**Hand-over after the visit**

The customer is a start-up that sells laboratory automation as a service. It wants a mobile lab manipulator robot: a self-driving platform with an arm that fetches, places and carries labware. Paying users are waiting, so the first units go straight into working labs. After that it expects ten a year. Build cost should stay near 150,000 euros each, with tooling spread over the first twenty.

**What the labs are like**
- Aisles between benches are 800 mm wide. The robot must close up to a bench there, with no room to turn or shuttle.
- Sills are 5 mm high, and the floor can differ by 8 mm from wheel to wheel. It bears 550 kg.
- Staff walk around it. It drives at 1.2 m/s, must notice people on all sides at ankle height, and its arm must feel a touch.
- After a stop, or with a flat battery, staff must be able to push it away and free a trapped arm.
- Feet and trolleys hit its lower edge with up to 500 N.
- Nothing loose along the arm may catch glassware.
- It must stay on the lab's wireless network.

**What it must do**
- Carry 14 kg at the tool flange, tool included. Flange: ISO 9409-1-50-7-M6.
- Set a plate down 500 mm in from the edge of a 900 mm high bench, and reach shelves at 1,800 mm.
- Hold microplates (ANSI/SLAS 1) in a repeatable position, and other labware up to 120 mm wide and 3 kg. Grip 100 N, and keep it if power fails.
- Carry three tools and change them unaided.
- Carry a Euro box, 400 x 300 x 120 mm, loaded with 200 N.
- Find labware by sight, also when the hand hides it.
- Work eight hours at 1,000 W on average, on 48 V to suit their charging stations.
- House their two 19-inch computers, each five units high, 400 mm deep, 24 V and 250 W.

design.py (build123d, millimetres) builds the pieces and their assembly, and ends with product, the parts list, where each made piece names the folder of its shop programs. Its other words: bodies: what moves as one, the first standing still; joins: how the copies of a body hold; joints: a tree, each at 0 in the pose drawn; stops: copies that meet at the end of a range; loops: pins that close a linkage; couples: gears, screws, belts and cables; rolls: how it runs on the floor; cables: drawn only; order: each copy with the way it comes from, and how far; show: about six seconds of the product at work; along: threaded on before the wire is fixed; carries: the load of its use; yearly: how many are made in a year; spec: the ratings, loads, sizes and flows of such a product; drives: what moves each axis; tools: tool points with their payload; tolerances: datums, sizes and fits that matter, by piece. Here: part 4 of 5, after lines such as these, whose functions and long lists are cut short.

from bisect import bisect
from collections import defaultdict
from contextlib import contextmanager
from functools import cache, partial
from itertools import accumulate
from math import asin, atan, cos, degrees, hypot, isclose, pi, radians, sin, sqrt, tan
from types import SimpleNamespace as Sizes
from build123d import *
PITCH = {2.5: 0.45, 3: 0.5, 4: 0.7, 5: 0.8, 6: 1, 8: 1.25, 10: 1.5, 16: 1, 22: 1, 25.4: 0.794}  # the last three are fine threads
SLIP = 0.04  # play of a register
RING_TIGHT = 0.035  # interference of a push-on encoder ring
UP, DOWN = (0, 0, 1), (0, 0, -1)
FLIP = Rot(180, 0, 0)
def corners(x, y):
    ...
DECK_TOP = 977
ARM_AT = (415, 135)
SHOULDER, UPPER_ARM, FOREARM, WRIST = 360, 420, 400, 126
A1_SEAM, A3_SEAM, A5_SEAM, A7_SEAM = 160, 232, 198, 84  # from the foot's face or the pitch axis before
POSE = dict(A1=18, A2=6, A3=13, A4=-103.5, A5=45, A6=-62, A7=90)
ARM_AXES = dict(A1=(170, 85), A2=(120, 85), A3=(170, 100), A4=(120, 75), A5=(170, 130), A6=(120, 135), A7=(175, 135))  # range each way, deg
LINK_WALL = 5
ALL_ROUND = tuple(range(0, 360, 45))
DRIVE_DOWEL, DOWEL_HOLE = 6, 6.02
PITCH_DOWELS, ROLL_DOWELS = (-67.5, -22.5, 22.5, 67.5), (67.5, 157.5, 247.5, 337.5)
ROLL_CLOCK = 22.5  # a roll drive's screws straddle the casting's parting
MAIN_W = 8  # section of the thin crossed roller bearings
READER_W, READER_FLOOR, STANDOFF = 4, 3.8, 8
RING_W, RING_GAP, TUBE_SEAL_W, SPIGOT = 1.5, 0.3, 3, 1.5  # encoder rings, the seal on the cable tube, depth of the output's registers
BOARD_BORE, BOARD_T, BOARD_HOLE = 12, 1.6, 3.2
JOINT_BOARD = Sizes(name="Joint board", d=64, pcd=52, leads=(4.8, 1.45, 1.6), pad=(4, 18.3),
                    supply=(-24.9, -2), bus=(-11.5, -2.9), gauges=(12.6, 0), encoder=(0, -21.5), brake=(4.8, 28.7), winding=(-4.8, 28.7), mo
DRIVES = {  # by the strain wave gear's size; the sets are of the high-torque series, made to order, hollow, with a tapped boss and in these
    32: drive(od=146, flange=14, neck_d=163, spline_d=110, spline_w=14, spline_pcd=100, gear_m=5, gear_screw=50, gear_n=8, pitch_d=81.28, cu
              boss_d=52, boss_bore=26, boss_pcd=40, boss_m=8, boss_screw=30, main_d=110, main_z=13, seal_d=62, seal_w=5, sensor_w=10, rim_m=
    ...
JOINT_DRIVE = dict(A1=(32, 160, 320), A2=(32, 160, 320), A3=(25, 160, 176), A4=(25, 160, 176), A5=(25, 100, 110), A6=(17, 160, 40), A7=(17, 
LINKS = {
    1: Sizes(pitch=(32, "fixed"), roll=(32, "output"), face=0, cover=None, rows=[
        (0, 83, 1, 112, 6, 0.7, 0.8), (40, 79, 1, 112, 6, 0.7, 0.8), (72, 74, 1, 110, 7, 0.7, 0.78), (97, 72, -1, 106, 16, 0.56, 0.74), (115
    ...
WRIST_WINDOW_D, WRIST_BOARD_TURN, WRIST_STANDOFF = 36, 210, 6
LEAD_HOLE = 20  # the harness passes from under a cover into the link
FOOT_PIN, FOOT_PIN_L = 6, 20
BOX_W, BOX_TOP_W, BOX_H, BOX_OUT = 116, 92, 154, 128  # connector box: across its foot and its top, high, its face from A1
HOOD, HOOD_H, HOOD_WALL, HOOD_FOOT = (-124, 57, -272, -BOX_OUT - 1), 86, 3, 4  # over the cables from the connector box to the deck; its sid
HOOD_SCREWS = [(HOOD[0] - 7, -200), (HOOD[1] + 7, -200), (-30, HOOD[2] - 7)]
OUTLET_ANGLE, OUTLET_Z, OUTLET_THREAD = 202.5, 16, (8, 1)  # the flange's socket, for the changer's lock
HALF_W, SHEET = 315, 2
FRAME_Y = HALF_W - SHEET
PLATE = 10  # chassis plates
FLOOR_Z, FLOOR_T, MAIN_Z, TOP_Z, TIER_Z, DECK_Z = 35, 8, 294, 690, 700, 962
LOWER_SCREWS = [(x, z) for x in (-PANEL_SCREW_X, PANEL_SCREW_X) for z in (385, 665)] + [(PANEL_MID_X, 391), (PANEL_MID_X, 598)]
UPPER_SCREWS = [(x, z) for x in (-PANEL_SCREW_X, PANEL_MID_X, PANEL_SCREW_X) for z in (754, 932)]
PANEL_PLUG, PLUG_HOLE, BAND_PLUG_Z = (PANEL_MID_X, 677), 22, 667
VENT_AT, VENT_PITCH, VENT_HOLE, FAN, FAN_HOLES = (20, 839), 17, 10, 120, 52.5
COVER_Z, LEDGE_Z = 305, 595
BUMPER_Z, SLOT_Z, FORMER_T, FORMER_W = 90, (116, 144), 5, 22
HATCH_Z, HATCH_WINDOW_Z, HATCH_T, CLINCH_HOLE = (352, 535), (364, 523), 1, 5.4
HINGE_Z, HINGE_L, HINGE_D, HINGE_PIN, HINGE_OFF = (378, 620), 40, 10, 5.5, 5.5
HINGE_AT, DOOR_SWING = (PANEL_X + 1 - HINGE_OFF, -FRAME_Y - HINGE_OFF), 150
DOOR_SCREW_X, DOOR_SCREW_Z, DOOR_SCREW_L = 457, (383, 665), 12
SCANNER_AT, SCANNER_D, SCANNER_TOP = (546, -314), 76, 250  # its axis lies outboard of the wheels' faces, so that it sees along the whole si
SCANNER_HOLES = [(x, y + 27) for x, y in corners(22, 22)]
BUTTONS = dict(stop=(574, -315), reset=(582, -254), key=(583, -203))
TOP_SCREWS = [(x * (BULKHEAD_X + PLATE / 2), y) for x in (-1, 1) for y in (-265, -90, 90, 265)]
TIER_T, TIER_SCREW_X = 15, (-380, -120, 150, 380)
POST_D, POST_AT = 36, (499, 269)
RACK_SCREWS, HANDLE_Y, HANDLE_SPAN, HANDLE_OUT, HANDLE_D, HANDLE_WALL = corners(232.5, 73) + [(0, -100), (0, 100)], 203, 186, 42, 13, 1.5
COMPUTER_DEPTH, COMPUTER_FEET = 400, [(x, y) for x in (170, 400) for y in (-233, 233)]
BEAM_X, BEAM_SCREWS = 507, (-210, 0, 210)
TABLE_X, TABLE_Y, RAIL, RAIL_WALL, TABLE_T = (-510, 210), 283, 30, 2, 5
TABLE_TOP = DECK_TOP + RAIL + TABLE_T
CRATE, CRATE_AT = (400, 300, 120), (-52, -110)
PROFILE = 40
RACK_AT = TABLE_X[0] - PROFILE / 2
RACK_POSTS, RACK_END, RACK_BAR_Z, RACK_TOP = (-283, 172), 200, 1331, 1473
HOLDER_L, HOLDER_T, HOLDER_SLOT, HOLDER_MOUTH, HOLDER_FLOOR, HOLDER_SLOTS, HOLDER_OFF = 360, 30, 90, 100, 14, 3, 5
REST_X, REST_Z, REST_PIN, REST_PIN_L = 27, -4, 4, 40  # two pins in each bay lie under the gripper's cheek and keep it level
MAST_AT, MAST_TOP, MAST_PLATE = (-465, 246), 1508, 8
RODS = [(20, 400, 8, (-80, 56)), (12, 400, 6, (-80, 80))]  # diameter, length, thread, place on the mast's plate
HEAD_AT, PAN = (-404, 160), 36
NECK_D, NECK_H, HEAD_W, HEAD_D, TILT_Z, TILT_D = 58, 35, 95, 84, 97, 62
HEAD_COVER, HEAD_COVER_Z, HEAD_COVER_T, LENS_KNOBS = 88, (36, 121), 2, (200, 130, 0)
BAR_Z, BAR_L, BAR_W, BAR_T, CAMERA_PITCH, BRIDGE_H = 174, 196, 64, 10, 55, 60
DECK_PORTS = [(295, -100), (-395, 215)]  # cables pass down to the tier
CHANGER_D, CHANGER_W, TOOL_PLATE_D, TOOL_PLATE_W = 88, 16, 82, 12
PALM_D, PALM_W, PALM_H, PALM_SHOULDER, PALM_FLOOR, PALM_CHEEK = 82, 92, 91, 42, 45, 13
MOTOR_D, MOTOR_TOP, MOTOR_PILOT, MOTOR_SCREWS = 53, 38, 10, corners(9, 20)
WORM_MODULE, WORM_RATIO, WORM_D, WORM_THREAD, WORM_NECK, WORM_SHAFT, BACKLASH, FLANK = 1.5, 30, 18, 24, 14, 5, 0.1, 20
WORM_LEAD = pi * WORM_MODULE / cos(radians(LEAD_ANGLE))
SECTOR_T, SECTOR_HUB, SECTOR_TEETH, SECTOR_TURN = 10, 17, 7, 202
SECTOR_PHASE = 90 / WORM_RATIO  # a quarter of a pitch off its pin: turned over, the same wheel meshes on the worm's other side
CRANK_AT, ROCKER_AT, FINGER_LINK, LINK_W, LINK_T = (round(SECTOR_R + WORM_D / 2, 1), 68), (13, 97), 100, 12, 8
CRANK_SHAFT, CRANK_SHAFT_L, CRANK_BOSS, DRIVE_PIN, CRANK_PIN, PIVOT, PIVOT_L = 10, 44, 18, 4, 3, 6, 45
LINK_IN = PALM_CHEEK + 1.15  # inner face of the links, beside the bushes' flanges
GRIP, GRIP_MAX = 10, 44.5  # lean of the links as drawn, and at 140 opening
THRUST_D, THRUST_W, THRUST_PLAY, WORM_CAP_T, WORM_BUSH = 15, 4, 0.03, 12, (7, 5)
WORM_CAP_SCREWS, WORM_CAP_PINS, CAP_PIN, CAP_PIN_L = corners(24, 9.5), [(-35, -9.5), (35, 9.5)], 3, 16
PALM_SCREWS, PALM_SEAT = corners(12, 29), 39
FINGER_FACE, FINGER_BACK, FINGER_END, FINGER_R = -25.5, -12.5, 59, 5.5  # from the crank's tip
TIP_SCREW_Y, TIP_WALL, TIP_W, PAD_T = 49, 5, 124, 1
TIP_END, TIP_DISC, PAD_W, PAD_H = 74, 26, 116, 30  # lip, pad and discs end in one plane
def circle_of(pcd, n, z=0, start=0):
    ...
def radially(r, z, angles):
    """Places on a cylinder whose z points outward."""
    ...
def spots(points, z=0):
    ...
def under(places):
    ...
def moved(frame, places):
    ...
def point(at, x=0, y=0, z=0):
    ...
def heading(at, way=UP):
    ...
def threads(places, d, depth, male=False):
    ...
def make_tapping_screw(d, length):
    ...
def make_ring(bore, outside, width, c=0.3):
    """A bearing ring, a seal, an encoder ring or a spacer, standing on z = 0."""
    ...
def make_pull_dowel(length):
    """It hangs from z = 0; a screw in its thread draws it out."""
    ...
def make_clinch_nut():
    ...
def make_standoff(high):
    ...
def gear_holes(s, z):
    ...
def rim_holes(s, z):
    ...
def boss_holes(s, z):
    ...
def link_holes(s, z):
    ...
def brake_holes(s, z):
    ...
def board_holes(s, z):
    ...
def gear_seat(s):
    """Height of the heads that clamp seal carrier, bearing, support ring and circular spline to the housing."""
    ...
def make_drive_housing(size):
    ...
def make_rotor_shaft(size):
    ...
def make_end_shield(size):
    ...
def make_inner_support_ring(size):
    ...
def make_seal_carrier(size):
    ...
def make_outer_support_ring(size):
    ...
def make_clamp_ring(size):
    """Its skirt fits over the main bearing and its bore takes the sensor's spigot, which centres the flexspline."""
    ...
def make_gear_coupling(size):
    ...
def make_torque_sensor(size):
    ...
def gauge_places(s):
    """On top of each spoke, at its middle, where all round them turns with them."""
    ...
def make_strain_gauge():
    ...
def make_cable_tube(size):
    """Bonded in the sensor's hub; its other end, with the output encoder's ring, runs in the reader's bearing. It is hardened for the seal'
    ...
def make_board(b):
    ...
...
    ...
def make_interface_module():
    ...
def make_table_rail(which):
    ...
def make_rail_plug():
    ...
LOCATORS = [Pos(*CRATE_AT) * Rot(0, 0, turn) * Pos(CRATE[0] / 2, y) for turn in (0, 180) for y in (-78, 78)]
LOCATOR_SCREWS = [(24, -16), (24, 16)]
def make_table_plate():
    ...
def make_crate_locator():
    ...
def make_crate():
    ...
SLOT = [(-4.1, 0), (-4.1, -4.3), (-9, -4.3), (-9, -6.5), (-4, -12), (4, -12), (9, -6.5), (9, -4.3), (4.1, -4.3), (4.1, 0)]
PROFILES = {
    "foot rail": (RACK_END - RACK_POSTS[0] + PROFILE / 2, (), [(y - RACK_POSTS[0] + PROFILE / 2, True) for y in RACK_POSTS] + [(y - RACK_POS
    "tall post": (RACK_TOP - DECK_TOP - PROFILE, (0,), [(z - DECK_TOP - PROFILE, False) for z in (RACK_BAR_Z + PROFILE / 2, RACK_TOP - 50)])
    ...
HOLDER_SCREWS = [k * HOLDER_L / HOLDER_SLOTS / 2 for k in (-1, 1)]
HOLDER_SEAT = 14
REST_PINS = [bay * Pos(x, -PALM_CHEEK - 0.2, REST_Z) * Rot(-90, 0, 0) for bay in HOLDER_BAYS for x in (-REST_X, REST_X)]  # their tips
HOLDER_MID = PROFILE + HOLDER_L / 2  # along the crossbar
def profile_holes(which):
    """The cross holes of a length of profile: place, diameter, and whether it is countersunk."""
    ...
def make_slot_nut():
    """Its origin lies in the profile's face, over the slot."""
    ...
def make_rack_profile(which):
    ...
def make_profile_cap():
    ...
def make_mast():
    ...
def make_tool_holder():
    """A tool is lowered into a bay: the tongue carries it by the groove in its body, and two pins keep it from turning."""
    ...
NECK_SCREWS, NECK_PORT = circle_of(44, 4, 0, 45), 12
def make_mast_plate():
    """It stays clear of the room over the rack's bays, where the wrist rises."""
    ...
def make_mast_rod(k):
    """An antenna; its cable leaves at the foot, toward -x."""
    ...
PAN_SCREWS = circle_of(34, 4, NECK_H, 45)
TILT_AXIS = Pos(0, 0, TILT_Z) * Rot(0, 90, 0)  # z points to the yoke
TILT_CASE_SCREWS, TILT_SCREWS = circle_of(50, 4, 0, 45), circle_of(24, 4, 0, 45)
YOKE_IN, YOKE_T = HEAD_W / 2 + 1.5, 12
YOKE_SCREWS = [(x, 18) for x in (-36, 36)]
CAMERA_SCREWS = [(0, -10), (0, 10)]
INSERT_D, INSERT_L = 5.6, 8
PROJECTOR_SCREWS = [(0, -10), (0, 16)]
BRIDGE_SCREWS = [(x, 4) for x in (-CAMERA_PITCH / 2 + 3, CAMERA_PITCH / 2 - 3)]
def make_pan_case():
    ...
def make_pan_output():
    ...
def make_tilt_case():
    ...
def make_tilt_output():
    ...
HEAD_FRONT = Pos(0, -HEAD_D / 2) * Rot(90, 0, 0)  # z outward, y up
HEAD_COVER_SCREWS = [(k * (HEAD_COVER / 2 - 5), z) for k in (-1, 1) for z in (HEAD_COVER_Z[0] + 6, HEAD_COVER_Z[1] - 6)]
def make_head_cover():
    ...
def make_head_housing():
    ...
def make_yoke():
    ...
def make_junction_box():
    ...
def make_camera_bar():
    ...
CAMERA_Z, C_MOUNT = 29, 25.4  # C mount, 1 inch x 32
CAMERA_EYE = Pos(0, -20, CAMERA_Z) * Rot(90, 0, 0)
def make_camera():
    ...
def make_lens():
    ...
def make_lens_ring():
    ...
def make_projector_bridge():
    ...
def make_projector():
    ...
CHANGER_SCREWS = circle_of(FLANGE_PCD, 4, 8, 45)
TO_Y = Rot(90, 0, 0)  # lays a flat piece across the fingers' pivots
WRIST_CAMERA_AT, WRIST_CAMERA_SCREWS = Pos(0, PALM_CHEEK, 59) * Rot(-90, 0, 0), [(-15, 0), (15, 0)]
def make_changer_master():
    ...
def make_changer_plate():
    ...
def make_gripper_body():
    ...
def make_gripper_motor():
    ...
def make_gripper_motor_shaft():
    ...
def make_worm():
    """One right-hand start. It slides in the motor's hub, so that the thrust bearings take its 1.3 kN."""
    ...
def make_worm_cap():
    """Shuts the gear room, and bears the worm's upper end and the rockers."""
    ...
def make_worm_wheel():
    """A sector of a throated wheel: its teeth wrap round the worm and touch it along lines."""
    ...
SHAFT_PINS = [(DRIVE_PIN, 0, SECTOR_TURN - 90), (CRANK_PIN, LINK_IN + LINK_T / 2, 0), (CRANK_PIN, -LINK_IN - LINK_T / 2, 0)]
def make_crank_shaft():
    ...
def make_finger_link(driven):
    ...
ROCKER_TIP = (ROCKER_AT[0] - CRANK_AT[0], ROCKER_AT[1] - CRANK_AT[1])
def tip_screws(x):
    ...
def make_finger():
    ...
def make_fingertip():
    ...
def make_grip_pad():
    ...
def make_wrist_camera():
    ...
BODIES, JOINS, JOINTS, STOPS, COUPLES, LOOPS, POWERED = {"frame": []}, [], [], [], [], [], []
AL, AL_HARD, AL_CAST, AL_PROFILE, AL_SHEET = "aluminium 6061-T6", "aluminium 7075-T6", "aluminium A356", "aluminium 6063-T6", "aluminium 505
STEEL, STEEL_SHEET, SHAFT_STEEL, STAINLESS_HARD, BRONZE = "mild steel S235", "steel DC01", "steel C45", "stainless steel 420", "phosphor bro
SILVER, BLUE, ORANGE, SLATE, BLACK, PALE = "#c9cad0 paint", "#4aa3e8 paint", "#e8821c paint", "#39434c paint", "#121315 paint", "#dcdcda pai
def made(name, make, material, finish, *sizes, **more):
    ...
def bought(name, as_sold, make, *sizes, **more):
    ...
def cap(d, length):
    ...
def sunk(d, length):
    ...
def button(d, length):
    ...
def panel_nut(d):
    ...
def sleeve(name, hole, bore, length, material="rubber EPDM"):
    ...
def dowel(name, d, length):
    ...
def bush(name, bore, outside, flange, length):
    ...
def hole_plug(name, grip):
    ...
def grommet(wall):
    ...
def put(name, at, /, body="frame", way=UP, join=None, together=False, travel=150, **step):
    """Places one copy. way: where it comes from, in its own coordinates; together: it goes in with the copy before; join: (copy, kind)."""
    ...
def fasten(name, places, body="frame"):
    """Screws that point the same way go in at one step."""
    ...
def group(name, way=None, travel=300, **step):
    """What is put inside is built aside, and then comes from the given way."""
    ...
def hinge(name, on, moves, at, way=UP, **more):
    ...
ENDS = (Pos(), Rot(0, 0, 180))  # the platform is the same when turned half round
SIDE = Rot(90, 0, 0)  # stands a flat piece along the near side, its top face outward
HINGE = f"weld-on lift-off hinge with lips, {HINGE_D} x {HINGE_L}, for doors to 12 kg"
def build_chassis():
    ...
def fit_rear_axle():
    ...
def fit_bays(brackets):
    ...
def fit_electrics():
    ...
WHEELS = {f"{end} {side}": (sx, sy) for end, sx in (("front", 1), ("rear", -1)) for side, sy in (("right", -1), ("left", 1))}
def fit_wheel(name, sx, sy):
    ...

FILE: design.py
def fit_bumper(end, k):
    at = end * Pos(*SCANNER_AT)
    with group(f"scanner {k}", DOWN):
        put(bought("Safety laser scanner", "compact safety laser scanner 275 degrees, 24 V, with Ethernet", make_scanner, material="aluminium", finish="black plastic", grams=1200, threads=threads(spots(SCANNER_HOLES, SCANNER_TOP), 5, 10)), at)
        fasten(bought("Scanner spacer", "aluminium spacer 5.3 x 10 x 44", make_ring, 5.3, 10, MAIN_Z - SCANNER_TOP, material="aluminium", grams=7), moved(at, spots(SCANNER_HOLES, SCANNER_TOP)))
    fasten(cap(5, 60), moved(at, spots(SCANNER_HOLES, MAIN_Z + PLATE)))
    with group(f"bumper {k}", path=[[0, 0, -12], heading(end, (180, -180, 0))]):
        bumper = put(made("Bumper", make_bumper, STEEL_SHEET, BLACK), end)  # rib, skirt and former are stitch welded, 20 in every 80
        rib = put(made("Bumper rib", make_bumper_rib, STEEL, BLACK), end * Pos(0, 0, BUMPER_Z), way=DOWN, join=(bumper, "weld"))
        put(made("Bumper skirt", make_bumper_skirt, STEEL_SHEET, BLACK), end, way=DOWN, join=(rib, "weld"))
        put(made("Bumper former", make_bumper_former, STEEL, BLACK), end * Pos(0, 0, MAIN_Z - FORMER_T), join=(bumper, "weld"))
    fasten(cap(5, 16), [end * Pos(p.X, p.Y, MAIN_Z + PLATE) for p in FORMER_SCREWS])
    fasten(button(8, 16), moved(end, under(spots(LUG_PLACES, BUMPER_Z))))


STOP_BUTTON = ("stop", "Emergency stop button", "emergency stop button 22 mm, two break contacts", "#e2452c plastic")
CONTROLS = [  # on the front ledge and on the rear one
    (STOP_BUTTON, ("reset", "Reset button", "push button 22 mm", "stainless steel"), ("key", "Key switch", "key selector switch 22 mm", "stainless steel")),
    (STOP_BUTTON, ("reset", "Brake release button", "push button 22 mm, hold to run, two make contacts", "#e8c21c plastic"), ("selector", "Brake selector", "rotary switch 22 mm, 9 positions", "black plastic")),
]

def fit_door(end, k):
    """The end's cover swings open to the controllers once its two screws are out."""
    door = f"door {k}"
    with group(door, path=[[0, 0, 22], heading(end, (250, 0, 0))]):
        cover = put(made("End cover", make_end_cover, STEEL_SHEET, SLATE), end, door)
        ledge = put(made("Button ledge", make_button_ledge, STEEL, SLATE), end * Pos(0, 0, LEDGE_Z - 3), door, join=(cover, "weld"))
        band = put(made("End band", make_end_band, STEEL_SHEET, BLACK), end, door, join=(ledge, "weld"))
        for z, wall in zip(HINGE_Z, (cover, band)):
            put(bought("Door hinge socket", HINGE, make_hinge_half, False, material="steel", finish="bright steel", grams=9), end * Pos(*HINGE_AT, z + HINGE_L / 2), door, (-1, 0, 0), (wall, "weld"))
        for at in moved(end, HATCH_SCREWS):
            put(bought("Clinch nut", "CLINCH M4", make_clinch_nut), at * Pos(0, 0, -HATCH_T - SHEET) * FLIP, door, join=(cover, "press"), travel=10)
        put(made("Corner hatch", make_corner_hatch, STEEL_SHEET, SLATE), end, door, (0.36, -0.93, 0))
        fasten(button(4, 6), moved(end, HATCH_SCREWS), door)
        for at in moved(end, BAND_PLUGS):
            put(hole_plug("Band plug", 3.2), at, door, join=(band, "snap"), travel=20)
        strip = bought("End light strip", "LED light strip 24 V 12 W in a diffuser 28 x 5", make_end_light_strip, material="silicone", finish="#ffb7a0 plastic", grams=150)
        put(strip, end, door, join=(cover, "glue"), in_place="wound")  # bent round the cover as it is stuck on
        for spot, (kind, name, as_sold, finish) in zip(BUTTONS.values(), CONTROLS[k - 1]):
            at = end * Pos(*spot, LEDGE_Z) * Rot(0, 0, 35)
            put(bought(name, as_sold, make_button, kind, material="PA6", finish=finish, grams=60, threads=threads([Pos()], 22, 12, True)), at, door)  # its moving head is drawn with it
            put(panel_nut(22), at * Pos(0, 0, -3) * FLIP, door, travel=60)
    out = {}
    for which, run, z in zip(("lower", "upper"), (COVER, END_BAND), DOOR_SCREW_Z):
        screw, at = f"{door} {which} screw", end * door_screw(run, z)
        put(button(6, DOOR_SCREW_L), at, screw, travel=30)
        out[screw] = 360 * (DOOR_SCREW_L + 1) / PITCH[6]
        hinge(screw, "frame", screw, at, type="screw", pitch=PITCH[6], range=[0, out[screw]], comes_out=True)
    hinge(door, "frame", door, end * Pos(*HINGE_AT, HINGE_Z[0] + HINGE_L / 2), DOWN, range=[0, DOOR_SWING], after=out, holds_by="hand")


POSTS = [end * turn * Pos(*POST_AT) for end in (Pos(0, 0, (TIER_Z + DECK_Z) / 2) * e for e in ENDS) for turn in (Pos(), FLIP)]


def fit_tier():
    with group("tier", UP):
        put(made("Top plate", make_top_plate, AL, BLACK), Pos(0, 0, TOP_Z))
        for end in ENDS:
            at = end * Pos(0, TIER_T - FRAME_Y) * SIDE
            put(made("Tier frame", make_tier_frame, AL, ORANGE), at, way=(0, 1, 0))
            put(bought("Fan", "fan 120 x 25, 24 V 3 W", make_fan, material="PBT", finish="#e8821c plastic", grams=160), at * Pos(*VENT_AT) * FLIP)
            fasten(cap(4, 35), moved(at, under(spots(FAN_SCREWS, -25))))
        for at in POSTS:
            put(made("Corner post", make_corner_post, AL, "aluminium"), at, way=UP if heading(at)[2] > 0 else DOWN)
        fasten(sunk(6, 20), under(spots(TIER_SCREWS + corners(*POST_AT), TOP_Z)))
    fasten(sunk(6, 20), spots(TOP_SCREWS, TIER_Z))
    for end in ENDS:
        at = end * Pos(0, 0, TIER_Z)
        put(bought("Computer", "19 inch industrial computer 24 V 250 W", make_computer, material="steel", finish="black paint", grams=11000, threads=threads(moved(RACK_FACE, spots(RACK_SCREWS)), 5, 9)), at)
        fasten(cap(5, 12), moved(at, spots(COMPUTER_FEET, 3)))
    front, rear = (end * Pos(0, 0, TIER_Z) * RACK_FACE for end in ENDS)
    with group("rack front", (1, 0, 0)):
        put(made("Rack front", make_rack_front, AL_SHEET, PALE), front)
        for x in (-HANDLE_Y, HANDLE_Y):
            at = front * Pos(x, 0, 3)
            with group(f"handle {1 + (x > 0)}", (1, 0, 0)):
                tube = put(made("Handle tube", make_handle_tube, AL_PROFILE, "aluminium"), at * Pos(0, 0, HANDLE_OUT) * SIDE)
                for turn in ENDS:
                    put(bought("Handle end", "tube handle end 13, M4, with a barbed spigot", make_handle_end, material="PA6", finish="black plastic", grams=12, threads=threads([FLIP], 4, 12)), at * turn * Pos(0, -HANDLE_SPAN / 2), way=(0, -1, 0), join=(tube, "press"))
        fasten(sunk(4, 12), moved(front, under(spots(HANDLE_SCREWS))))
    put(made("Rear rack front", make_rear_rack_front, AL_SHEET, PALE), rear)
    for at in (front, rear):
        fasten(button(5, 10), moved(at, spots(RACK_SCREWS, 3)))
    for at in POSTS:
        put(made("Corner cover", make_corner_cover, "PA12", SLATE), at, way=(1, 1, 0))
        fasten(cap(5, 16), moved(at, corner_screws(6)))


def fit_deck():
    top = Pos(0, 0, DECK_TOP)
    with group("deck", UP):
        deck = put(made("Deck", make_deck, AL, PALE), Pos(0, 0, DECK_Z))
        for at in spots(DECK_PORTS, DECK_TOP):
            put(grommet(DECK_TOP - DECK_Z), at, join=(deck, "snap"))
        for end in ENDS:
            put(made("Deck beam", make_deck_beam, AL, BLACK), end * Pos(BEAM_X, 0, DECK_Z), way=DOWN)
        fasten(sunk(6, 25), moved(top, spots(DECK_SCREWS[-6:])))
        put(made("Mast", make_mast, AL_PROFILE, "aluminium"), top * Pos(*MAST_AT))
        fasten(cap(8, 35), moved(Pos(*MAST_AT, DECK_Z), under(spots(p for p in MAST_SCREWS if p != MAST_SCREWS[1]))))
    fasten(sunk(6, 25), moved(top, spots(DECK_SCREWS[:-6])))
    for which, (length, at) in RAILS.items():
        rail = put(made(f"Table rail {which}", make_table_rail, AL_PROFILE, "aluminium", which), top * at)
        if which in ("near", "far"):
            plug = bought("Rail plug", f"ribbed tube plug {RAIL} x {RAIL}", make_rail_plug, material="HDPE", finish="#c9cad0 plastic", grams=4)
            put(plug, top * at * Pos(length / 2, 0, RAIL / 2) * Rot(0, 90, 0), join=(rail, "press"), travel=20)
    for k, at in enumerate(spots(TABLE_SCREWS, DECK_TOP + RAIL_WALL)):
        put(bought("Rail spacer", "aluminium spacer 5.3 x 10 x 28", make_ring, 5.3, 10, RAIL - RAIL_WALL, material="aluminium", grams=4), at, together=k > 0, travel=40)
    table = put(made("Table plate", make_table_plate, AL, "#e6e7ea paint"), Pos(0, 0, TABLE_TOP - TABLE_T))
    put(grommet(TABLE_T), Pos(*DECK_PORTS[1], TABLE_TOP), join=(table, "snap"))
    fasten(sunk(5, 45), spots(TABLE_SCREWS, TABLE_TOP))
    for at in moved(Pos(0, 0, TABLE_TOP), LOCATORS):
        put(made("Crate locator", make_crate_locator, "PA12", "#3a3030 plastic"), at)
        fasten(cap(4, 12), moved(at, spots(LOCATOR_SCREWS, 7)))
    put(bought("Crate", "Euro stacking box 400 x 300 x 120", make_crate, material="PP", finish="black plastic", grams=900), Pos(*CRATE_AT, TABLE_TOP), join=("Table plate-1", "rests"))


def fit_rack():
    def length(which, at, **more):
        return put(made(f"Rack {which}", make_rack_profile, AL_PROFILE, "aluminium", which), at, **more), [hole for hole, _, _ in profile_holes(which)]

    def lying(y, z):
        return Plane((RACK_AT, y, z + PROFILE / 2), (-1, 0, 0), (0, 1, 0)).location

    rail, bar = lying(RACK_POSTS[0] - PROFILE / 2, DECK_TOP), lying(RACK_POSTS[0] + PROFILE / 2, RACK_BAR_Z)
    posts = [Pos(RACK_AT, y, DECK_TOP + PROFILE) * Rot(0, 0, 180) for y in RACK_POSTS]
    end_cap = bought("Profile cap", "profile end cap 40 x 40 with a barbed peg", make_profile_cap, material="PA6", finish="black plastic", grams=6)
    with group("rack frame", UP):
        foot, foot_holes = length("foot rail", rail)
        tall, post_holes = length("tall post", posts[0])
        length("short post", posts[1])
        fasten(sunk(8, 60), moved(rail, foot_holes[:2]))
        for end in (FLIP, Pos(0, 0, PROFILES["foot rail"][0])):
            put(end_cap, rail * end, join=(foot, "press"))
    fasten(button(8, 55), moved(rail, foot_holes[2:]))
    crossbar, bar_holes = length("crossbar", bar, way=(0, 1, 0))
    slot_nut = bought("Slot nut", "slot nut M8 for slot 8", make_slot_nut, material="steel", finish="zinc steel", grams=11, threads=threads([Pos(0, 0, SLOT[1][1])], 8, 6.7))
    for s in HOLDER_SCREWS:
        put(slot_nut, bar * Pos(0, PROFILE / 2, HOLDER_MID + s) * Rot(-90, 0, 0), way=(0, -1, 0), travel=400)
    fasten(button(8, 60), [posts[0] * post_holes[0], bar * bar_holes[0]])
    upright = Pos(RACK_AT, RACK_POSTS[0] + PROFILE, RACK_BAR_Z + PROFILE) * Rot(0, 0, 180)
    stub, _ = length("stub", upright)
    put(slot_nut, posts[0] * post_holes[1] * Pos(0, 0, -PROFILE), way=(0, -1, 0))
    fasten(button(8, 50), [posts[0] * post_holes[1]])
    for which, at, copy in (("tall post", posts[0], tall), ("stub", upright, stub), ("crossbar", bar, crossbar)):
        put(end_cap, at * Pos(0, 0, PROFILES[which][0]), join=(copy, "press"), travel=20)
    holder = Plane(point(bar, -HOLDER_OFF, PROFILE / 2, HOLDER_MID), (0, 1, 0), (1, 0, 0)).location
    bays = put(made("Tool holder", make_tool_holder, "PA12", "black plastic"), holder, way=(0, 1, 0))
    fasten(cap(8, 25), moved(holder, on_edge(HOLDER_SEAT, -HOLDER_OFF, HOLDER_SCREWS, 1)))
    for k, at in enumerate(moved(holder, REST_PINS)):
        put(dowel("Rest pin", REST_PIN, REST_PIN_L), at * Pos(0, 0, -REST_PIN_L), join=(bays, "glue"), together=k > 0, travel=80)


NECK = Pos(*HEAD_AT, MAST_TOP + MAST_PLATE)
HEAD = NECK * Rot(0, 0, PAN)


def fit_head():
    plate = Pos(*MAST_AT, MAST_TOP)
    servo = "servo actuator 24 V with hollow shaft, strain wave reducer 100 to 1, absolute encoder and brake, 7.8 N m"
    with group("mast top", UP):
        top = put(made("Mast plate", make_mast_plate, AL, "aluminium"), plate)
        put(sleeve("Neck grommet", NECK_PORT, NECK_PORT - 3, MAST_PLATE), NECK * Pos(0, 0, -MAST_PLATE), join=(top, "glue"), travel=20)
        for k, (name, (d, length, m, at)) in enumerate(zip(("Antenna pole", "Antenna rod"), RODS)):
            antenna = f"collinear WLAN antenna {d} x {length} in a plastic tube, foot M{m}, with its cable"
            put(bought(name, antenna, make_mast_rod, k, material="PVC", finish="grey steel", grams=6 * d, threads=threads([FLIP], m, 15)), plate * Pos(*at, MAST_PLATE))
            fasten(sunk(m, 20), [plate * Pos(*at) * FLIP])
        pan_case = put(bought("Pan actuator case", "pan " + servo, make_pan_case, material="aluminium", finish="aluminium", grams=380, threads=threads(under(NECK_SCREWS), 4, 10)), NECK)
        pan = put(bought("Pan actuator output", "pan " + servo, make_pan_output, material="steel", finish="bright steel", grams=120, threads=threads(PAN_SCREWS, 4, 12)), HEAD, "head", together=True)
        fasten(cap(4, 16), moved(NECK * Pos(0, 0, -MAST_PLATE), under(NECK_SCREWS)))
    fasten(sunk(8, 25), moved(plate, spots(MAST_SCREWS, MAST_PLATE)))
    put(made("Head housing", make_head_housing, "PA12", "white paint"), HEAD, "head")
    fasten(cap(4, 16), moved(HEAD * Pos(0, 0, 6), PAN_SCREWS), "head")
    axis = HEAD * TILT_AXIS
    tilt_case = put(bought("Tilt actuator case", "tilt " + servo, make_tilt_case, material="aluminium", finish="grey steel", grams=620, threads=threads(moved(Pos(0, 0, HEAD_W / 2 - 6), TILT_CASE_SCREWS), 4, 10)), axis, "head", DOWN)
    tilt = put(bought("Tilt actuator output", "tilt " + servo, make_tilt_output, material="steel", finish="bright steel", grams=120, threads=threads(moved(Pos(0, 0, YOKE_IN), TILT_SCREWS), 4, 12)), axis, "camera bar", together=True)
    fasten(sunk(4, 12), moved(axis * Pos(0, 0, HEAD_W / 2), TILT_CASE_SCREWS), "head")
    put(made("Head cover", make_head_cover, AL_SHEET, "white paint"), HEAD * HEAD_FRONT, "head")
    fasten(bought("Tapping screw 2.9x9.5", "TAPPING 2.9x9.5", make_tapping_screw, 2.9, 9.5), moved(HEAD * HEAD_FRONT, spots(HEAD_COVER_SCREWS, HEAD_COVER_T)), "head")
    bar, body = HEAD * Pos(0, 0, BAR_Z), "camera bar"
    with group("cameras", heading(axis)):
        put(made("Camera bar", make_camera_bar, AL, "black anodised aluminium"), bar, body)
        for k in (-1, 0, 1):
            at = bar * Pos(k * CAMERA_PITCH, 0, BAR_T)
            tapped_holes = threads(under(spots(CAMERA_SCREWS)), 3, 8) + threads([CAMERA_EYE], C_MOUNT, 5)
            put(bought("Camera", "GigE machine vision camera 12 V, C mount", make_camera, material="aluminium", finish="#7d2530 paint", grams=90, threads=tapped_holes), at, body)
            fasten(sunk(3, 16), moved(at, under(spots(CAMERA_SCREWS, -BAR_T))), body)
            eye = at * CAMERA_EYE
            lens = put(bought("Lens", "C mount lens 8 mm", make_lens, material="aluminium", finish="black plastic", grams=70, threads=threads([Pos()], C_MOUNT, 4, True)), eye, body)
            put(bought("Lens ring", "lens locking ring 32", make_lens_ring, material="aluminium", finish="#a3303c paint", grams=12), eye * Pos(0, 0, 30) * Rot(0, 0, LENS_KNOBS[k + 1]), body, join=(lens, "press"))  # held by its own locking screw
        with group("projector", UP):
            at = bar * Pos(0, 0, BAR_T + BRIDGE_H)
            bridge = put(made("Projector bridge", make_projector_bridge, "PA12", "#2b303a plastic"), bar * Pos(0, 0, BAR_T), body)
            for spot in spots(BRIDGE_SCREWS, BAR_T):
                insert = bought("Threaded insert", "knurled heat-set insert M4", make_ring, 4, INSERT_D, INSERT_L, 0, material="brass", grams=1, threads=threads([FLIP], 4, INSERT_L))
                put(insert, bar * spot, body, DOWN, (bridge, "press"))  # pressed in hot
            put(bought("Pattern projector", "LED pattern projector 24 V 20 W", make_projector, material="aluminium", finish="#2b303a paint", grams=420, threads=threads(under(spots(PROJECTOR_SCREWS)), 4, 12)), at, body)
            fasten(sunk(4, 16), moved(at, under(spots(PROJECTOR_SCREWS, -6))), body)
        fasten(sunk(4, 20), moved(bar, under(spots(BRIDGE_SCREWS))), body)
        put(made("Yoke", make_yoke, "PA12", "white paint"), HEAD, body, DOWN)
        fasten(cap(4, 25), moved(HEAD, under(spots(YOKE_SCREWS, BAR_Z - 17))), body)
    put(bought("Head junction box", "Ethernet and power junction box, 6 ports, 12 V and 24 V", make_junction_box, material="aluminium", finish="white paint", grams=140), HEAD, body, (1, 0, 0))
    fasten(cap(4, 25), moved(axis * Pos(0, 0, YOKE_IN + YOKE_T + 4), TILT_SCREWS), body)
    hinge("pan", "frame", "head", HEAD, range=[-150 - PAN, 150 - PAN])
    hinge("tilt", "head", body, axis, range=[-45, 45])
    POWERED.extend({"joint": joint, "by": by, "rated": 7.8, "peak": 20, "speed": 90, "brake": True} for joint, by in (("pan", [pan_case, pan]), ("tilt", [tilt_case, tilt])))


def fit_panels():
    for end in ENDS:
        at = end * Pos(0, -FRAME_Y) * SIDE
        lower = put(made("Lower side panel", make_lower_panel, STEEL_SHEET, SLATE), at)
        put(made("Upper side panel", make_upper_panel, STEEL_SHEET, SLATE), at)
        fasten(button(6, 12), moved(at, spots(LOWER_SCREWS + UPPER_SCREWS, SHEET)))
        put(hole_plug("Panel plug", SHEET), at * Pos(*PANEL_PLUG, SHEET), join=(lower, "snap"))
        put(bought("Side light strip", "LED light strip 24 V 12 W in a diffuser 24 x 5", make_side_light_strip, material="silicone", finish="#ffb7a0 plastic", grams=130), at * Pos(0, 0, SHEET), join=(lower, "glue"))


# The arm's frames, from the foot out; the pitch axes run along y.
AT_A1 = FOOT_AT * Pos(0, 0, A1_SEAM)
AT_SHOULDER = Pos(*ARM_AT, DECK_TOP + SHOULDER) * Rot(0, 0, POSE["A1"])
AT_UPPER_ARM = AT_SHOULDER * Rot(0, POSE["A2"], 0)
AT_ELBOW = AT_UPPER_ARM * Rot(0, 0, POSE["A3"]) * Pos(0, 0, UPPER_ARM)
AT_FOREARM = AT_ELBOW * Rot(0, POSE["A4"], 0)
AT_WRIST = AT_FOREARM * Rot(0, 0, POSE["A5"]) * Pos(0, 0, FOREARM)
AT_HAND = AT_WRIST * Rot(0, POSE["A6"], 0)
AT_FLANGE = AT_HAND * Pos(0, 0, A7_SEAM) * Rot(0, 0, POSE["A7"])
AT_TOOL = AT_FLANGE * Pos(0, 0, WRIST - A7_SEAM)
AT_LINK = {1: AT_SHOULDER * FLIP, 2: AT_UPPER_ARM, 3: AT_ELBOW * Rot(0, 180, 0), 4: AT_FOREARM * Rot(0, 0, 180), 5: AT_WRIST * Rot(0, 180, 0) * Rot(0, 0, 180), 6: AT_HAND * Rot(0, 0, 180)}
CLOCKED = Rot(0, 0, ROLL_CLOCK)
CARTRIDGES = {  # the motor's frame and body, the output's frame and body
    "A1": (AT_A1 * CLOCKED, "frame", AT_LINK[1] * roll_seat(1) * CLOCKED, "link 1"),
    "A2": (AT_LINK[1] * pitch_seat(1) * FLIP, "link 1", AT_LINK[2] * pitch_seat(2), "link 2"),
    "A3": (AT_LINK[2] * roll_seat(2) * FLIP * CLOCKED, "link 2", AT_LINK[3] * roll_seat(3) * CLOCKED, "link 3"),
    "A4": (AT_LINK[3] * pitch_seat(3) * FLIP, "link 3", AT_LINK[4] * pitch_seat(4), "link 4"),
    "A5": (AT_LINK[4] * roll_seat(4) * FLIP * CLOCKED, "link 4", AT_LINK[5] * roll_seat(5) * CLOCKED, "link 5"),
    "A6": (AT_LINK[6] * pitch_seat(6) * FLIP, "link 6", AT_LINK[5] * pitch_seat(5), "link 5"),
    "A7": (AT_LINK[6] * roll_seat(6) * FLIP * Rot(0, 0, 180), "link 6", AT_FLANGE, "link 7"),
}
WRIST_BOARD = cover_seat(6) * Pos(0, 0, WRIST_STANDOFF) * Rot(0, 0, WRIST_BOARD_TURN)
DOWELLED, REAMED_TOGETHER = {}, []  # the piece of a drive that lies in each seat; the pairs of pieces that dowels join


def fit_board(board, seats, at, body, high=STANDOFF):
    """A joint's drive board on three standoffs; at is the middle of the board's seat."""
    ends = threads([Pos(0, 0, high)], 3, high - 2) + threads([Pos()], 3, high, True)
    fasten(bought(f"Board standoff {high}", f"hexagon standoff M3 x {high}, male and female", make_standoff, high, material="brass", grams=high / 4, threads=ends), seats, body)
    put(made(board.name, make_board, "FR4", "green plastic", board), at, body)
    fasten(cap(3, 6 if high == STANDOFF else 5), [seat * Pos(0, 0, high + BOARD_T) for seat in seats], body)


def build_cartridge(axis):
    at, fixed, out_at, output = CARTRIDGES[axis]
    size, ratio, peak = JOINT_DRIVE[axis]
    s, rotor = DRIVES[size], f"{axis} rotor"
    gear = f"strain wave reducer, high-torque cup component set {size}, {ratio} to 1, {s.gear_nm} N m, hollow wave generator"
    motor = f"frameless torque motor {s.stator_d} x {s.stack}, bore {s.rotor_bore}, {s.motor_nm} N m, 48 V, with a thermistor in its winding"
    brake, encoder = f"spring-applied brake {s.brake_nm} N m, 48 V 10 W, bore {s.hub_d}", f"dual magnetic encoder {size}: incremental motor ring, absolute 20 bit output ring, reader with a seat for a ball bearing"
    main = f"crossed roller bearing {s.main_d} x {s.main_od} x {MAIN_W}, sealed on both sides, static {s.main_kn} kN"
    steel = dict(material="bearing steel", finish="bright steel")
    ball_rings = (bought(f"Rotor bearing {s.ball} inner ring", f"BEARING {s.ball}", make_ring, s.shaft_d, s.shaft_d + 0.32 * (s.ball_d - s.shaft_d), s.ball_w),
                  bought(f"Rotor bearing {s.ball} outer ring", f"BEARING {s.ball}", make_ring, s.shaft_d + 0.32 * (s.ball_d - s.shaft_d) + 0.06, s.ball_d, s.ball_w))
    kind = f"{size} ratio {ratio}"

    housing = put(made(f"Drive housing {size}", make_drive_housing, AL_HARD, "aluminium", size), at, fixed)
    stator = put(bought(f"Motor stator {size}", motor, make_stator, size, material="copper", finish="copper", grams=s.grams[3]), at, fixed, DOWN, (housing, "glue"))
    with group(rotor, heading(at, DOWN)):
        shaft = put(made(f"Rotor shaft {size}", make_rotor_shaft, SHAFT_STEEL, "bright steel", size), at, rotor)
        magnets = put(bought(f"Motor rotor {size}", motor, make_ring, s.rotor_bore, s.gap_d - 1.2, s.stack + 4, material="steel", finish="grey steel", grams=s.grams[4]), at * Pos(0, 0, s.stack_top - s.stack - 2), rotor, DOWN, (shaft, "glue"))
        races = []
        for z, way in ((s.back, UP), (s.rear + 2 - s.ball_w, DOWN)):
            put(ball_rings[0], at * Pos(0, 0, z), rotor, way, (shaft, "press"))
            races.append(put(ball_rings[1], at * Pos(0, 0, z), fixed, together=True))
    JOINS.append([races[0], housing, "glue"])  # it slides in, so that no press passes through the balls
    shield = put(made(f"End shield {size}", make_end_shield, AL_HARD, "aluminium", size), at, fixed, DOWN)
    put(bought(f"Brake body {size}", brake, make_brake_body, size, material="steel", finish="blackened steel", grams=round(0.85 * s.grams[5]), threads=threads(board_holes(s, s.brake_z), 3, 6)), at, fixed, DOWN)
    put(bought(f"Brake disc {size}", brake, make_brake_disc, size, material="steel", finish="grey steel", grams=round(0.15 * s.grams[5])), at, rotor, together=True)  # slides on its flat
    fasten(cap(3, s.brake_screw), moved(at, brake_holes(s, brake_seat(s))), fixed)
    put(sleeve(f"Lead grommet {size}", s.lead_bore, s.lead_bore - 0.7, s.rear + 2 - s.brake_z, "silicone"), at * Pos(0, s.lead_r, s.brake_z), fixed, DOWN, (shield, "glue"), travel=40)
    put(bought(f"Motor encoder ring {size}", encoder, make_ring, s.hub_d - SLIP - RING_TIGHT, s.hub_d + 12, RING_W, grams=7, **steel), at * Pos(0, 0, s.brake_z - RING_GAP - RING_W), rotor, DOWN, (shaft, "press"))
    # The seals' sprung lips are drawn as they sit on their tracks
    put(bought(f"Shaft seal {s.shaft_d}", f"shaft seal {s.shaft_d} x {s.lip_d} x {s.lip_w}", make_ring, s.shaft_d + 0.02, s.lip_d, s.lip_w, material="rubber FKM", grams=4), at * Pos(0, 0, s.spline_z - 0.5 - s.lip_w), fixed, join=(housing, "press"))
    wave = put(bought(f"Wave generator {kind}", gear, make_wave_generator, size, grams=s.grams[2], **steel), at, rotor, join=(shaft, "glue"))
    tube_seal = bought(f"Tube seal {s.tube_d}", f"shaft seal {s.tube_d} x {s.tube_seal_d} x {TUBE_SEAL_W}", make_ring, s.tube_d + 0.02, s.tube_seal_d, TUBE_SEAL_W, material="rubber FKM", grams=1)
    put(tube_seal, at * Pos(0, 0, s.wave_top + 0.5), rotor, join=(wave, "press"))
    put(bought(f"Circular spline {kind}", gear, make_circular_spline, size, material="cast iron", finish="grey steel", grams=s.grams[0]), at, fixed)
    flex = put(bought(f"Flexspline {kind}", gear, make_flexspline, size, grams=s.grams[1], threads=threads(boss_holes(s, s.cup_top), s.boss_m, boss_depth(s)), **steel), out_at, output)
    with group(f"{axis} main bearing", heading(at)):
        support = put(made(f"Outer support ring {size}", make_outer_support_ring, AL_HARD, "aluminium", size), out_at, output)
        put(bought(f"Main bearing {size} inner ring", main, make_ring, s.main_d, s.main_d + MAIN_W - 0.06, MAIN_W, grams=round(0.72 * s.main_d), **steel), at * Pos(0, 0, s.main_z), fixed)
        put(bought(f"Main bearing {size} outer ring", main, make_ring, s.main_d + MAIN_W, s.main_od, MAIN_W, grams=round(0.8 * s.main_d), **steel), out_at * Pos(0, 0, s.main_z), output, together=True)
        put(made(f"Inner support ring {size}", make_inner_support_ring, AL_HARD, "aluminium", size), at, fixed, DOWN)
    with group(f"{axis} seal carrier", heading(at)):
        carrier = put(made(f"Seal carrier {size}", make_seal_carrier, AL_HARD, "aluminium", size), at, fixed)
        put(bought(f"Output seal {size}", f"shaft seal {s.boss_d} x {s.seal_d} x {s.seal_w}", make_ring, s.boss_d + 0.02, s.seal_d, s.seal_w, material="rubber FKM", grams=8), at * Pos(0, 0, s.cup_top + 1), fixed, DOWN, (carrier, "press"))
    fasten(cap(s.gear_m, s.gear_screw), moved(at, gear_holes(s, gear_seat(s))), fixed)
    put(made(f"Gear coupling {size}", make_gear_coupling, SHAFT_STEEL, "bright steel", size), out_at, output)
    put(made(f"Bearing clamp ring {size}", make_clamp_ring, AL_HARD, "aluminium", size), out_at, output)
    with group(f"{axis} sensor", heading(at)):
        sensor = put(made(f"Torque sensor {size}", make_torque_sensor, AL_HARD, "aluminium", size), out_at, output)
        for k, spot in enumerate(moved(out_at, gauge_places(s))):
            put(bought("Strain gauge", "foil strain gauge, shear pair, 350 ohm", make_strain_gauge, material="copper", finish="copper", grams=0.02), spot, output, join=(sensor, "glue"), together=k > 0, travel=20)
        tube = put(made(f"Cable tube {size}", make_cable_tube, STAINLESS_HARD, "stainless steel", size), out_at, output, DOWN, (sensor, "glue"))
    fasten(cap(s.rim_m, s.rim_screw), moved(out_at, rim_holes(s, s.step_z)), output)
    fasten(cap(s.boss_m, s.boss_screw), moved(out_at, boss_holes(s, s.top)), output)
    # Both encoder rings pull off again, and the drive then comes apart by its screws
    output_ring = bought(f"Output encoder ring {size}", encoder, make_ring, s.tube_od - RING_TIGHT, s.tube_d + 10, RING_W, grams=round(0.25 * s.tube_d, 1), **steel)
    put(output_ring, out_at * Pos(0, 0, s.brake_z - 2 * (RING_GAP + RING_W)), output, DOWN, (tube, "press"))
    with group(f"{axis} reader", heading(at, DOWN)):
        reader = put(bought(f"Encoder reader {size}", encoder, make_encoder_reader, size, material="aluminium", finish="black anodised aluminium", grams=round(0.01 * s.board.d ** 2, -1)), at, fixed)
        bearing, race = f"deep groove ball bearing {s.tube_ball} ZZ, {s.tube_d} x {s.tube_ball_d} x {s.tube_ball_w}", (s.tube_d + s.tube_ball_d) / 2
        put(bought(f"Tube bearing {s.tube_ball} outer ring", bearing, make_ring, race + 0.06, s.tube_ball_d, s.tube_ball_w, 0.2, grams=s.tube_ball_w / 2, **steel), at * Pos(0, 0, s.reader_z), fixed, DOWN, (reader, "glue"))
        put(bought(f"Tube bearing {s.tube_ball} inner ring", bearing, make_ring, s.tube_d, race, s.tube_ball_w, 0.2, grams=s.tube_ball_w / 3, **steel), out_at * Pos(0, 0, s.reader_z), output, join=(tube, "press"), together=True)
    seats = moved(at, board_holes(s, s.standoff_z))
    if size != 17:
        pad = bought(f"Gap pad {size}", "self-adhesive thermal gap pad 4 thick, 3 W/mK, cut to shape", make_gap_pad, size, material="silicone", finish="grey rubber", grams=s.board.d // 5 - 5)
        put(pad, at, fixed, DOWN, (reader, "glue"), travel=20)
    if axis == "A7":
        fasten(cap(3, 8), seats, fixed)
    else:
        fit_board(s.board, seats, at * Pos(0, 0, s.board_z) * FLIP, fixed)
    DOWELLED.update({(fixed, "fixed", size): housing, (output, "output", size): support})

    n, (limit, speed) = int(axis[1]), ARM_AXES[axis]
    frame, way = {1: (AT_A1, UP), 2: (AT_SHOULDER, (0, 1, 0)), 3: (at, UP), 4: (AT_ELBOW, (0, 1, 0)), 5: (at, UP), 6: (AT_WRIST, (0, 1, 0)), 7: (at, UP)}[n]
    hinge(axis, f"link {n - 1}" if n > 1 else "frame", f"link {n}", Pos(at.position - frame.position) * frame, way, range=[-limit - POSE[axis], limit - POSE[axis]])
    hinge(rotor, fixed, rotor, Pos(at.position - frame.position) * frame, way)
    COUPLES.append({"follows": rotor, "drive": axis, "ratio": ratio if axis == "A6" else -ratio, "between": [wave, flex], "unit": True})
    POWERED.append({"joint": axis, "by": [stator, magnets], "rated": min(round(0.65 * s.motor_nm * ratio), round(1.58 * s.gear_nm)), "peak": peak, "speed": speed, "brake": True})


def fit_link(n, way):
    return put(made(f"Link {n}", make_link, AL_CAST, SILVER, n), AT_LINK[n], f"link {n}", way)


def fit_dowels(places, body, seat, size, side):
    length, pair = DRIVES[size].dowel_l, (seat, DOWELLED[body, side, size])
    as_sold = f"hardened dowel pin {DRIVE_DOWEL} m6 x {length} with a pulling thread, steel, ISO 8735"
    pin = bought(f"Drive dowel {DRIVE_DOWEL}x{length}", as_sold, make_pull_dowel, length, material="steel", finish="bright steel", grams=round(0.19 * length, 1))
    for at in places:
        put(pin, at, body, join=[(copy, "glue") for copy in pair], travel=length + 10)
    REAMED_TOGETHER.append([copy.rpartition("-")[0] for copy in pair])


def fit_radial(n, which):
    size, side = link_seats(n)[which][1]
    s = DRIVES[size]
    fasten(sunk(s.radial_m, s.radial_screw), moved(AT_LINK[n], radial_screws(n, which)), f"link {n}")
    if s.dowel_l:
        fit_dowels(moved(AT_LINK[n], radial_dowels(n, which)), f"link {n}", f"Link {n}-1", size, side)

def fit_output_screws(n):
    at, (size, _), seat = link_seats(n)[0]
    s = DRIVES[size]
    fasten(cap(s.link_m, s.link_screw), moved(AT_LINK[n] * at, link_holes(s, head_pocket(size, seat)[1])), f"link {n}")


def fit_cover(n):
    if n != 6:
        put(sleeve("Harness grommet", LEAD_HOLE, LEAD_HOLE - 3, LINK_WALL + 1), AT_LINK[n] * cover_seat(n) * Pos(0, LINKS[n].cover.lead, -LINK_WALL - 1), f"link {n}", join=(f"Link {n}-1", "glue"), travel=20)
    put(made(f"Link {n} cover", make_link_cover, "PA12", SILVER if n == 5 else BLUE, n), AT_LINK[n], f"link {n}", heading(cover_seat(n)))
    fasten(cap(3, 8), [AT_LINK[n] * at * Pos(0, 0, COVER_FLOOR) for at in cover_screws(n)], f"link {n}")


def fit_band(axis, link):
    at, body, _, _ = CARTRIDGES[axis]
    put(made("Joint band", make_band, "rubber EPDM", "#4aa3e8 rubber"), at, body, join=(link, "press"), in_place="opened")  # stretched over the arm


def fit_cartridge(axis):
    with group(f"{axis} drive", heading(CARTRIDGES[axis][0])):
        build_cartridge(axis)


def fit_arm():
    fasten(dowel("Foot dowel", FOOT_PIN, FOOT_PIN_L), moved(FOOT_AT * Pos(0, 0, -FOOT_PIN_L / 2 - 0.3), FOOT_PINS))  # their chamfers rest in the drill's cone
    foot = put(made("Arm foot", make_foot, AL, SILVER), FOOT_AT)
    fasten(cap(10, 30), moved(FOOT_AT, FOOT_BOLTS))
    fit_cartridge("A1")
    fasten(sunk(5, DRIVES[32].radial_screw), moved(FOOT_AT, round_foot(ALL_ROUND)))
    fit_dowels(moved(FOOT_AT, round_foot(ROLL_DOWELS)), "frame", foot, 32, "fixed")
    fit_link(1, DOWN)
    fit_radial(1, 1)
    with group("connector box", heading(FOOT_AT, (0, -1, 0))):
        box = put(made("Connector box", make_connector_box, "PA12", SILVER), FOOT_AT)
        for at in moved(FOOT_AT * BOX_FACE, spots(BOX_SOCKETS)):
            put(bought("Arm plug", "circular connector M16 with its panel socket, 20 A", make_round_plug, material="brass", finish="nickel", grams=70, threads=threads([Pos()], 16, 8, True)), at)
            put(panel_nut(16), at * Pos(0, 0, -3) * FLIP * Rot(0, 0, 30))
    fasten(cap(4, 12), moved(FOOT_AT * BOX_FACE, spots(BOX_SCREWS, FOOT_PAD - BOX_OUT + 4)))
    put(bought("Interface module", "tool interface module 24 V", make_interface_module, material="ABS", finish="#6db2ee plastic", grams=60), FOOT_AT * BOX_FACE * Pos(-20, 62), join=(box, "glue"))
    put(made("Cable hood", make_cable_hood, "PA12", SILVER), FOOT_AT)
    fasten(cap(4, 12), moved(FOOT_AT, spots(HOOD_SCREWS, HOOD_FOOT)))
    for n, pitch, roll in ((1, "A2", "A3"), (3, "A4", "A5")):
        fit_cartridge(pitch)
        fit_radial(n, 0)
        link = fit_link(n + 1, (0, 1, 0))
        fit_output_screws(n + 1)
        fit_cover(n + 1)
        fit_cartridge(roll)
        fit_radial(n + 1, 1)
        fit_link(n + 2, DOWN)
        fit_radial(n + 2, 1)
        fit_band(roll, link)
    with group("wrist", heading(AT_LINK[6], (0, -1, 0))):
        fit_link(6, UP)
        fit_cartridge("A6")
        fit_radial(6, 0)
        fit_cartridge("A7")
        fit_radial(6, 1)
        fit_board(JOINT_BOARD, moved(AT_LINK[6] * cover_seat(6), circle_of(JOINT_BOARD.pcd, 3, 0, WRIST_BOARD_TURN)), AT_LINK[6] * WRIST_BOARD, "link 6", WRIST_STANDOFF)
        fit_cover(6)
    fit_output_screws(5)
    fit_cover(5)
    put(made("Media flange", make_media_flange, AL_HARD, "aluminium"), AT_FLANGE, "link 7")
    fasten(sunk(3, 16), moved(AT_FLANGE, flange_screws()), "link 7")
    thread = [{**threads([Pos()], OUTLET_THREAD[0], 6, True)[0], "pitch": OUTLET_THREAD[1]}]
    put(bought("Flange plug", "angled circular connector M8 with its screw-in socket, 4 poles", make_flange_plug, material="PA6", finish="black plastic", grams=9, threads=thread), AT_FLANGE * OUTLET, "link 7", travel=20)


AT_PALM = AT_TOOL * Pos(0, 0, CHANGER_W + TOOL_PLATE_W)


def fit_gripper():
    hand, black = "link 7", "black anodised aluminium"
    changer = "robot tool changer 15 kg, ISO 9409-1-50, with a motor-driven ball lock, 24 V, that stays locked without power, and contacts for the tool"
    put(bought("Tool changer master", changer, make_changer_master, material="aluminium", finish=black, grams=330), AT_TOOL, hand)
    put(bought("Tool changer plate", changer, make_changer_plate, material="aluminium", finish="aluminium", grams=150, threads=threads(spots(PALM_SCREWS, TOOL_PLATE_W), 5, TOOL_PLATE_W)), AT_TOOL * Pos(0, 0, CHANGER_W), hand, together=True)
    fasten(cap(6, 16), moved(AT_TOOL, CHANGER_SCREWS), hand)
    motor = f"flat brushless servo actuator {MOTOR_D} x {MOTOR_TOP - 1}, 24 V 50 W, with driver, encoder and planetary reducer 15 to 1, 2 N m"
    planes = {side: AT_PALM * turn * TO_Y for side, turn in zip(("right", "left"), ENDS)}
    cranks, rockers = ({side: plane * Pos(*at) * Rot(0, 0, -GRIP) for side, plane in planes.items()} for at in (CRANK_AT, ROCKER_AT))
    at_worm, faces = AT_PALM * Rot(0, 0, WORM_RATIO * (SECTOR_TURN + SECTOR_PHASE - GRIP - 180)), (Pos(), FLIP)
    pivot_bush, wheels, shafts = bush("Pivot bush", PIVOT, PIVOT + 2, 12, 8), {}, {}

    def fit_bushes(name, at, body, seat):
        for face in faces:
            put(name, at * face * Pos(0, 0, PALM_CHEEK), body, join=(seat, "press"), travel=20)

    def fit_thrust_bearing(seat, way):
        bearing = f"needle thrust bearing {WORM_SHAFT} x {THRUST_D} x {THRUST_W} with its washers, static 9 kN"
        parts = [("Thrust bearing cage", THRUST_W - 1 - THRUST_PLAY, 0, hand), ("Thrust bearing washer", 1, THRUST_W - 1, "worm")]
        for k, (name, width, z, body) in enumerate(parts):
            put(bought(name, bearing, make_ring, WORM_SHAFT + 0.05, THRUST_D, width, 0, material="bearing steel", finish="bright steel", grams=1.5), AT_PALM * seat * Pos(0, 0, z), body, way, together=k > 0)

    def fit_cross_pin(side, name, k, length, hub):
        d, z, angle = SHAFT_PINS[k]
        put(dowel(name, d, length), cranks[side] * radially(-length / 2, z, [angle])[0], f"{side} crank", join=[(hub, "press"), (shafts[side], "press")], travel=50)

    with group("gripper", heading(AT_PALM)):
        palm = put(made("Gripper body", make_gripper_body, AL, black), AT_PALM, hand)
        fit_thrust_bearing(Pos(0, 0, PALM_FLOOR), UP)
        for (side, crank), face in zip(cranks.items(), faces):
            fit_bushes(bush("Crank bush", CRANK_SHAFT, CRANK_SHAFT + 2, 18, 7), crank, hand, palm)
            at = crank * Rot(0, 0, SECTOR_TURN) * face * Pos(0, 0, -SECTOR_T / 2)
            wheels[side] = put(made("Worm wheel", make_worm_wheel, BRONZE, "bronze"), at, f"{side} crank", path=[heading(AT_PALM, (0, 0, 60))])
            shafts[side] = put(made("Crank shaft", make_crank_shaft, SHAFT_STEEL, "bright steel"), crank, f"{side} crank")
            fit_cross_pin(side, "Drive pin", 0, 16, wheels[side])
        worm = put(made("Worm", make_worm, SHAFT_STEEL, "bright steel"), at_worm, "worm", path=[heading(AT_PALM, (0, 0, 60))], lead=round(WORM_LEAD, 4), at=point(AT_PALM))
        fit_thrust_bearing(Pos(0, 0, PALM_H) * FLIP, DOWN)
        for at in moved(AT_PALM, spots(WORM_CAP_PINS, PALM_H - CAP_PIN_L / 2)):
            put(dowel("Cap pin", CAP_PIN, CAP_PIN_L), at, hand, join=(palm, "press"), travel=20)
        with group("worm cap", heading(AT_PALM), 30):
            lid = put(made("Worm cap", make_worm_cap, AL_HARD, black), AT_PALM * Pos(0, 0, PALM_H), hand)
            plain_bush = bought("Worm bush", f"wrapped composite bush {WORM_SHAFT} x {WORM_BUSH[0]} x {WORM_BUSH[1]}", make_ring, WORM_SHAFT + 0.04, *WORM_BUSH, 0, material="bronze", grams=0.7)
            put(plain_bush, AT_PALM * Pos(0, 0, PALM_H), hand, DOWN, (lid, "press"), travel=20)
            for rocker in rockers.values():
                fit_bushes(pivot_bush, rocker, hand, lid)
        fasten(cap(3, 20), moved(AT_PALM, spots(WORM_CAP_SCREWS, PALM_H + WORM_CAP_T)), hand)
        case = put(bought("Gripper motor", motor, make_gripper_motor, material="aluminium", finish="grey steel", grams=180, threads=threads(spots(MOTOR_SCREWS, MOTOR_TOP), 3, 7)), AT_PALM, hand, DOWN)
        hub = put(bought("Gripper motor shaft", motor, make_gripper_motor_shaft, material="steel", finish="bright steel", grams=6), at_worm, "worm", together=True)
        fasten(sunk(3, 10), moved(AT_PALM, spots(MOTOR_SCREWS, PALM_SHOULDER)), hand)
        for side in planes:
            crank, rocker, body = cranks[side], rockers[side], f"{side} finger"
            finger, links = crank * Pos(0, FINGER_LINK) * Rot(0, 0, GRIP), defaultdict(list)
            pivot = put(dowel("Pivot pin", PIVOT, PIVOT_L), rocker * Pos(0, 0, -PIVOT_L / 2), f"{side} rocker")
            for k, (z, way) in enumerate(((LINK_IN, UP), (-LINK_IN - LINK_T, DOWN)), 1):
                links["rocker"].append(put(made("Finger rocker", make_finger_link, AL_HARD, black, False), rocker * Pos(0, 0, z), f"{side} rocker", way, (pivot, "press")))
                links["crank"].append(put(made("Finger crank", make_finger_link, AL_HARD, black, True), crank * Pos(0, 0, z), f"{side} crank", way))
                fit_cross_pin(side, "Crank pin", k, CRANK_BOSS, links["crank"][-1])
            with group(body, heading(finger, (0, 1, 0))):
                bone = put(made("Finger", make_finger, AL, black), finger, body)
                for at in (finger, finger * Pos(*ROCKER_TIP)):
                    fit_bushes(pivot_bush, at, body, bone)
                tip = put(made("Fingertip", make_fingertip, "PA12", "white plastic"), finger, body, (0, 1, 0))
                put(bought("Grip pad", f"self-adhesive rubber pad {PAD_W} x {PAD_H} x {PAD_T}", make_grip_pad, material="rubber NBR", finish="white rubber", grams=4), finger, body, (-1, 0, 0), (tip, "glue"), travel=20)
                fasten(cap(4, 16), moved(finger, tip_screws(FINGER_BACK + TIP_WALL)), body)
            for at, kind in ((crank, "crank"), (rocker, "rocker")):
                put(dowel("Finger pin", PIVOT, PIVOT_L), at * Pos(0, FINGER_LINK, -PIVOT_L / 2), f"{side} {kind}", join=[(link, "press") for link in links[kind]])
            hinge("grip" if side == "right" else "left crank", hand, f"{side} crank", crank, DOWN, range=[0.5 - GRIP, GRIP_MAX - GRIP])
            hinge(body, f"{side} crank", body, finger, DOWN)
            hinge(f"{side} rocker", hand, f"{side} rocker", rocker, DOWN)
            LOOPS.append({"between": [f"{side} rocker", body], "at": point(rocker, 0, FINGER_LINK), "axis": heading(rocker)})
    fasten(cap(5, 50), moved(AT_PALM, spots(PALM_SCREWS, PALM_SEAT)), hand)
    put(bought("Wrist camera", "stereo depth camera 24 V with Ethernet, 18 mm base", make_wrist_camera, material="aluminium", finish="black plastic", grams=60), AT_PALM * WRIST_CAMERA_AT, hand)
    fasten(cap(3, 12), moved(AT_PALM * WRIST_CAMERA_AT, spots(WRIST_CAMERA_SCREWS, 6)), hand)
    hinge("worm", hand, "worm", AT_PALM * Pos(0, 0, CRANK_AT[1]))
    COUPLES.extend([{"follows": "worm", "drive": "grip", "ratio": -WORM_RATIO, "between": [worm, wheels["right"]]},
                    {"follows": "left crank", "drive": "worm", "ratio": -1 / WORM_RATIO, "between": [wheels["left"], worm]}])
    POWERED.append({"joint": "grip", "by": [case, hub], "rated": 24, "peak": 30, "speed": 45, "brake": True})  # 120 N at each finger; the self-locking worm is its brake


bay_brackets = build_chassis()
fit_rear_axle()
fit_electrics()
for wheel_name, (wheel_sx, wheel_sy) in WHEELS.items():
    fit_wheel(wheel_name, wheel_sx, wheel_sy)
fit_bays(bay_brackets)
for number, which_end in enumerate(ENDS, 1):
    fit_bumper(which_end, number)
    fit_door(which_end, number)
fit_tier()
fit_deck()
fit_rack()
fit_head()
fit_arm()
fit_gripper()
fit_panels()


# ================================================================ cables
CABLES = []  # tied into looms, and parted by a plug at each board, panel and door; ties and plugs are not drawn
BEND = 3.6  # bend radius over cable diameter
RED, VIOLET, LEAD_BLUE, GREY, BLACK_LEAD = "#c0281e rubber", "#8a6fb0 rubber", "#2c4f9c rubber", "grey rubber", "black rubber"


def on(body, at, *points):
    """Corners of a cable's way, given in the frame at."""
    return [(body, (at * Pos(*p)).position) for p in points]


def fixed(*points):
    return on("frame", Pos(), *points)


def stations(way, radius):
    """Body, point and direction along a way from the first corner to the last, with those between rounded."""
    legs = [b[1] - a[1] for a, b in zip(way, way[1:])]
    wants = [0, *(radius * tan(radians(u.get_angle(v) / 2)) for u, v in zip(legs, legs[1:])), 0]
    fits = [min(1, leg.length / (a + b + 1e-9)) for leg, a, b in zip(legs, wants, wants[1:])]
    legs = [leg.normalized() for leg in legs]
    out = [(*way[0], legs[0])]
    for k, (body, corner) in enumerate(way[1:-1], 1):
        back = wants[k] * min(fits[k - 1], fits[k])
        out += [(body, corner - legs[k - 1] * back, legs[k - 1]), (body, corner + legs[k] * back, legs[k])]
    return out + [(*way[-1], legs[-1])]


def add_cable(d, finish, path):
    apart = [s for k, s in enumerate(path) if k == len(path) - 1 or (path[k + 1][1] - s[1]).length > 0.3]
    CABLES.append({"d": d, "finish": finish, "through": [[body, [round(v, 2) for v in p], [round(v, 4) for v in along_it]] for body, p, along_it in apart]})


def lay(d, finish, way, bend=BEND):
    add_cable(d, finish, stations(way, bend * d))
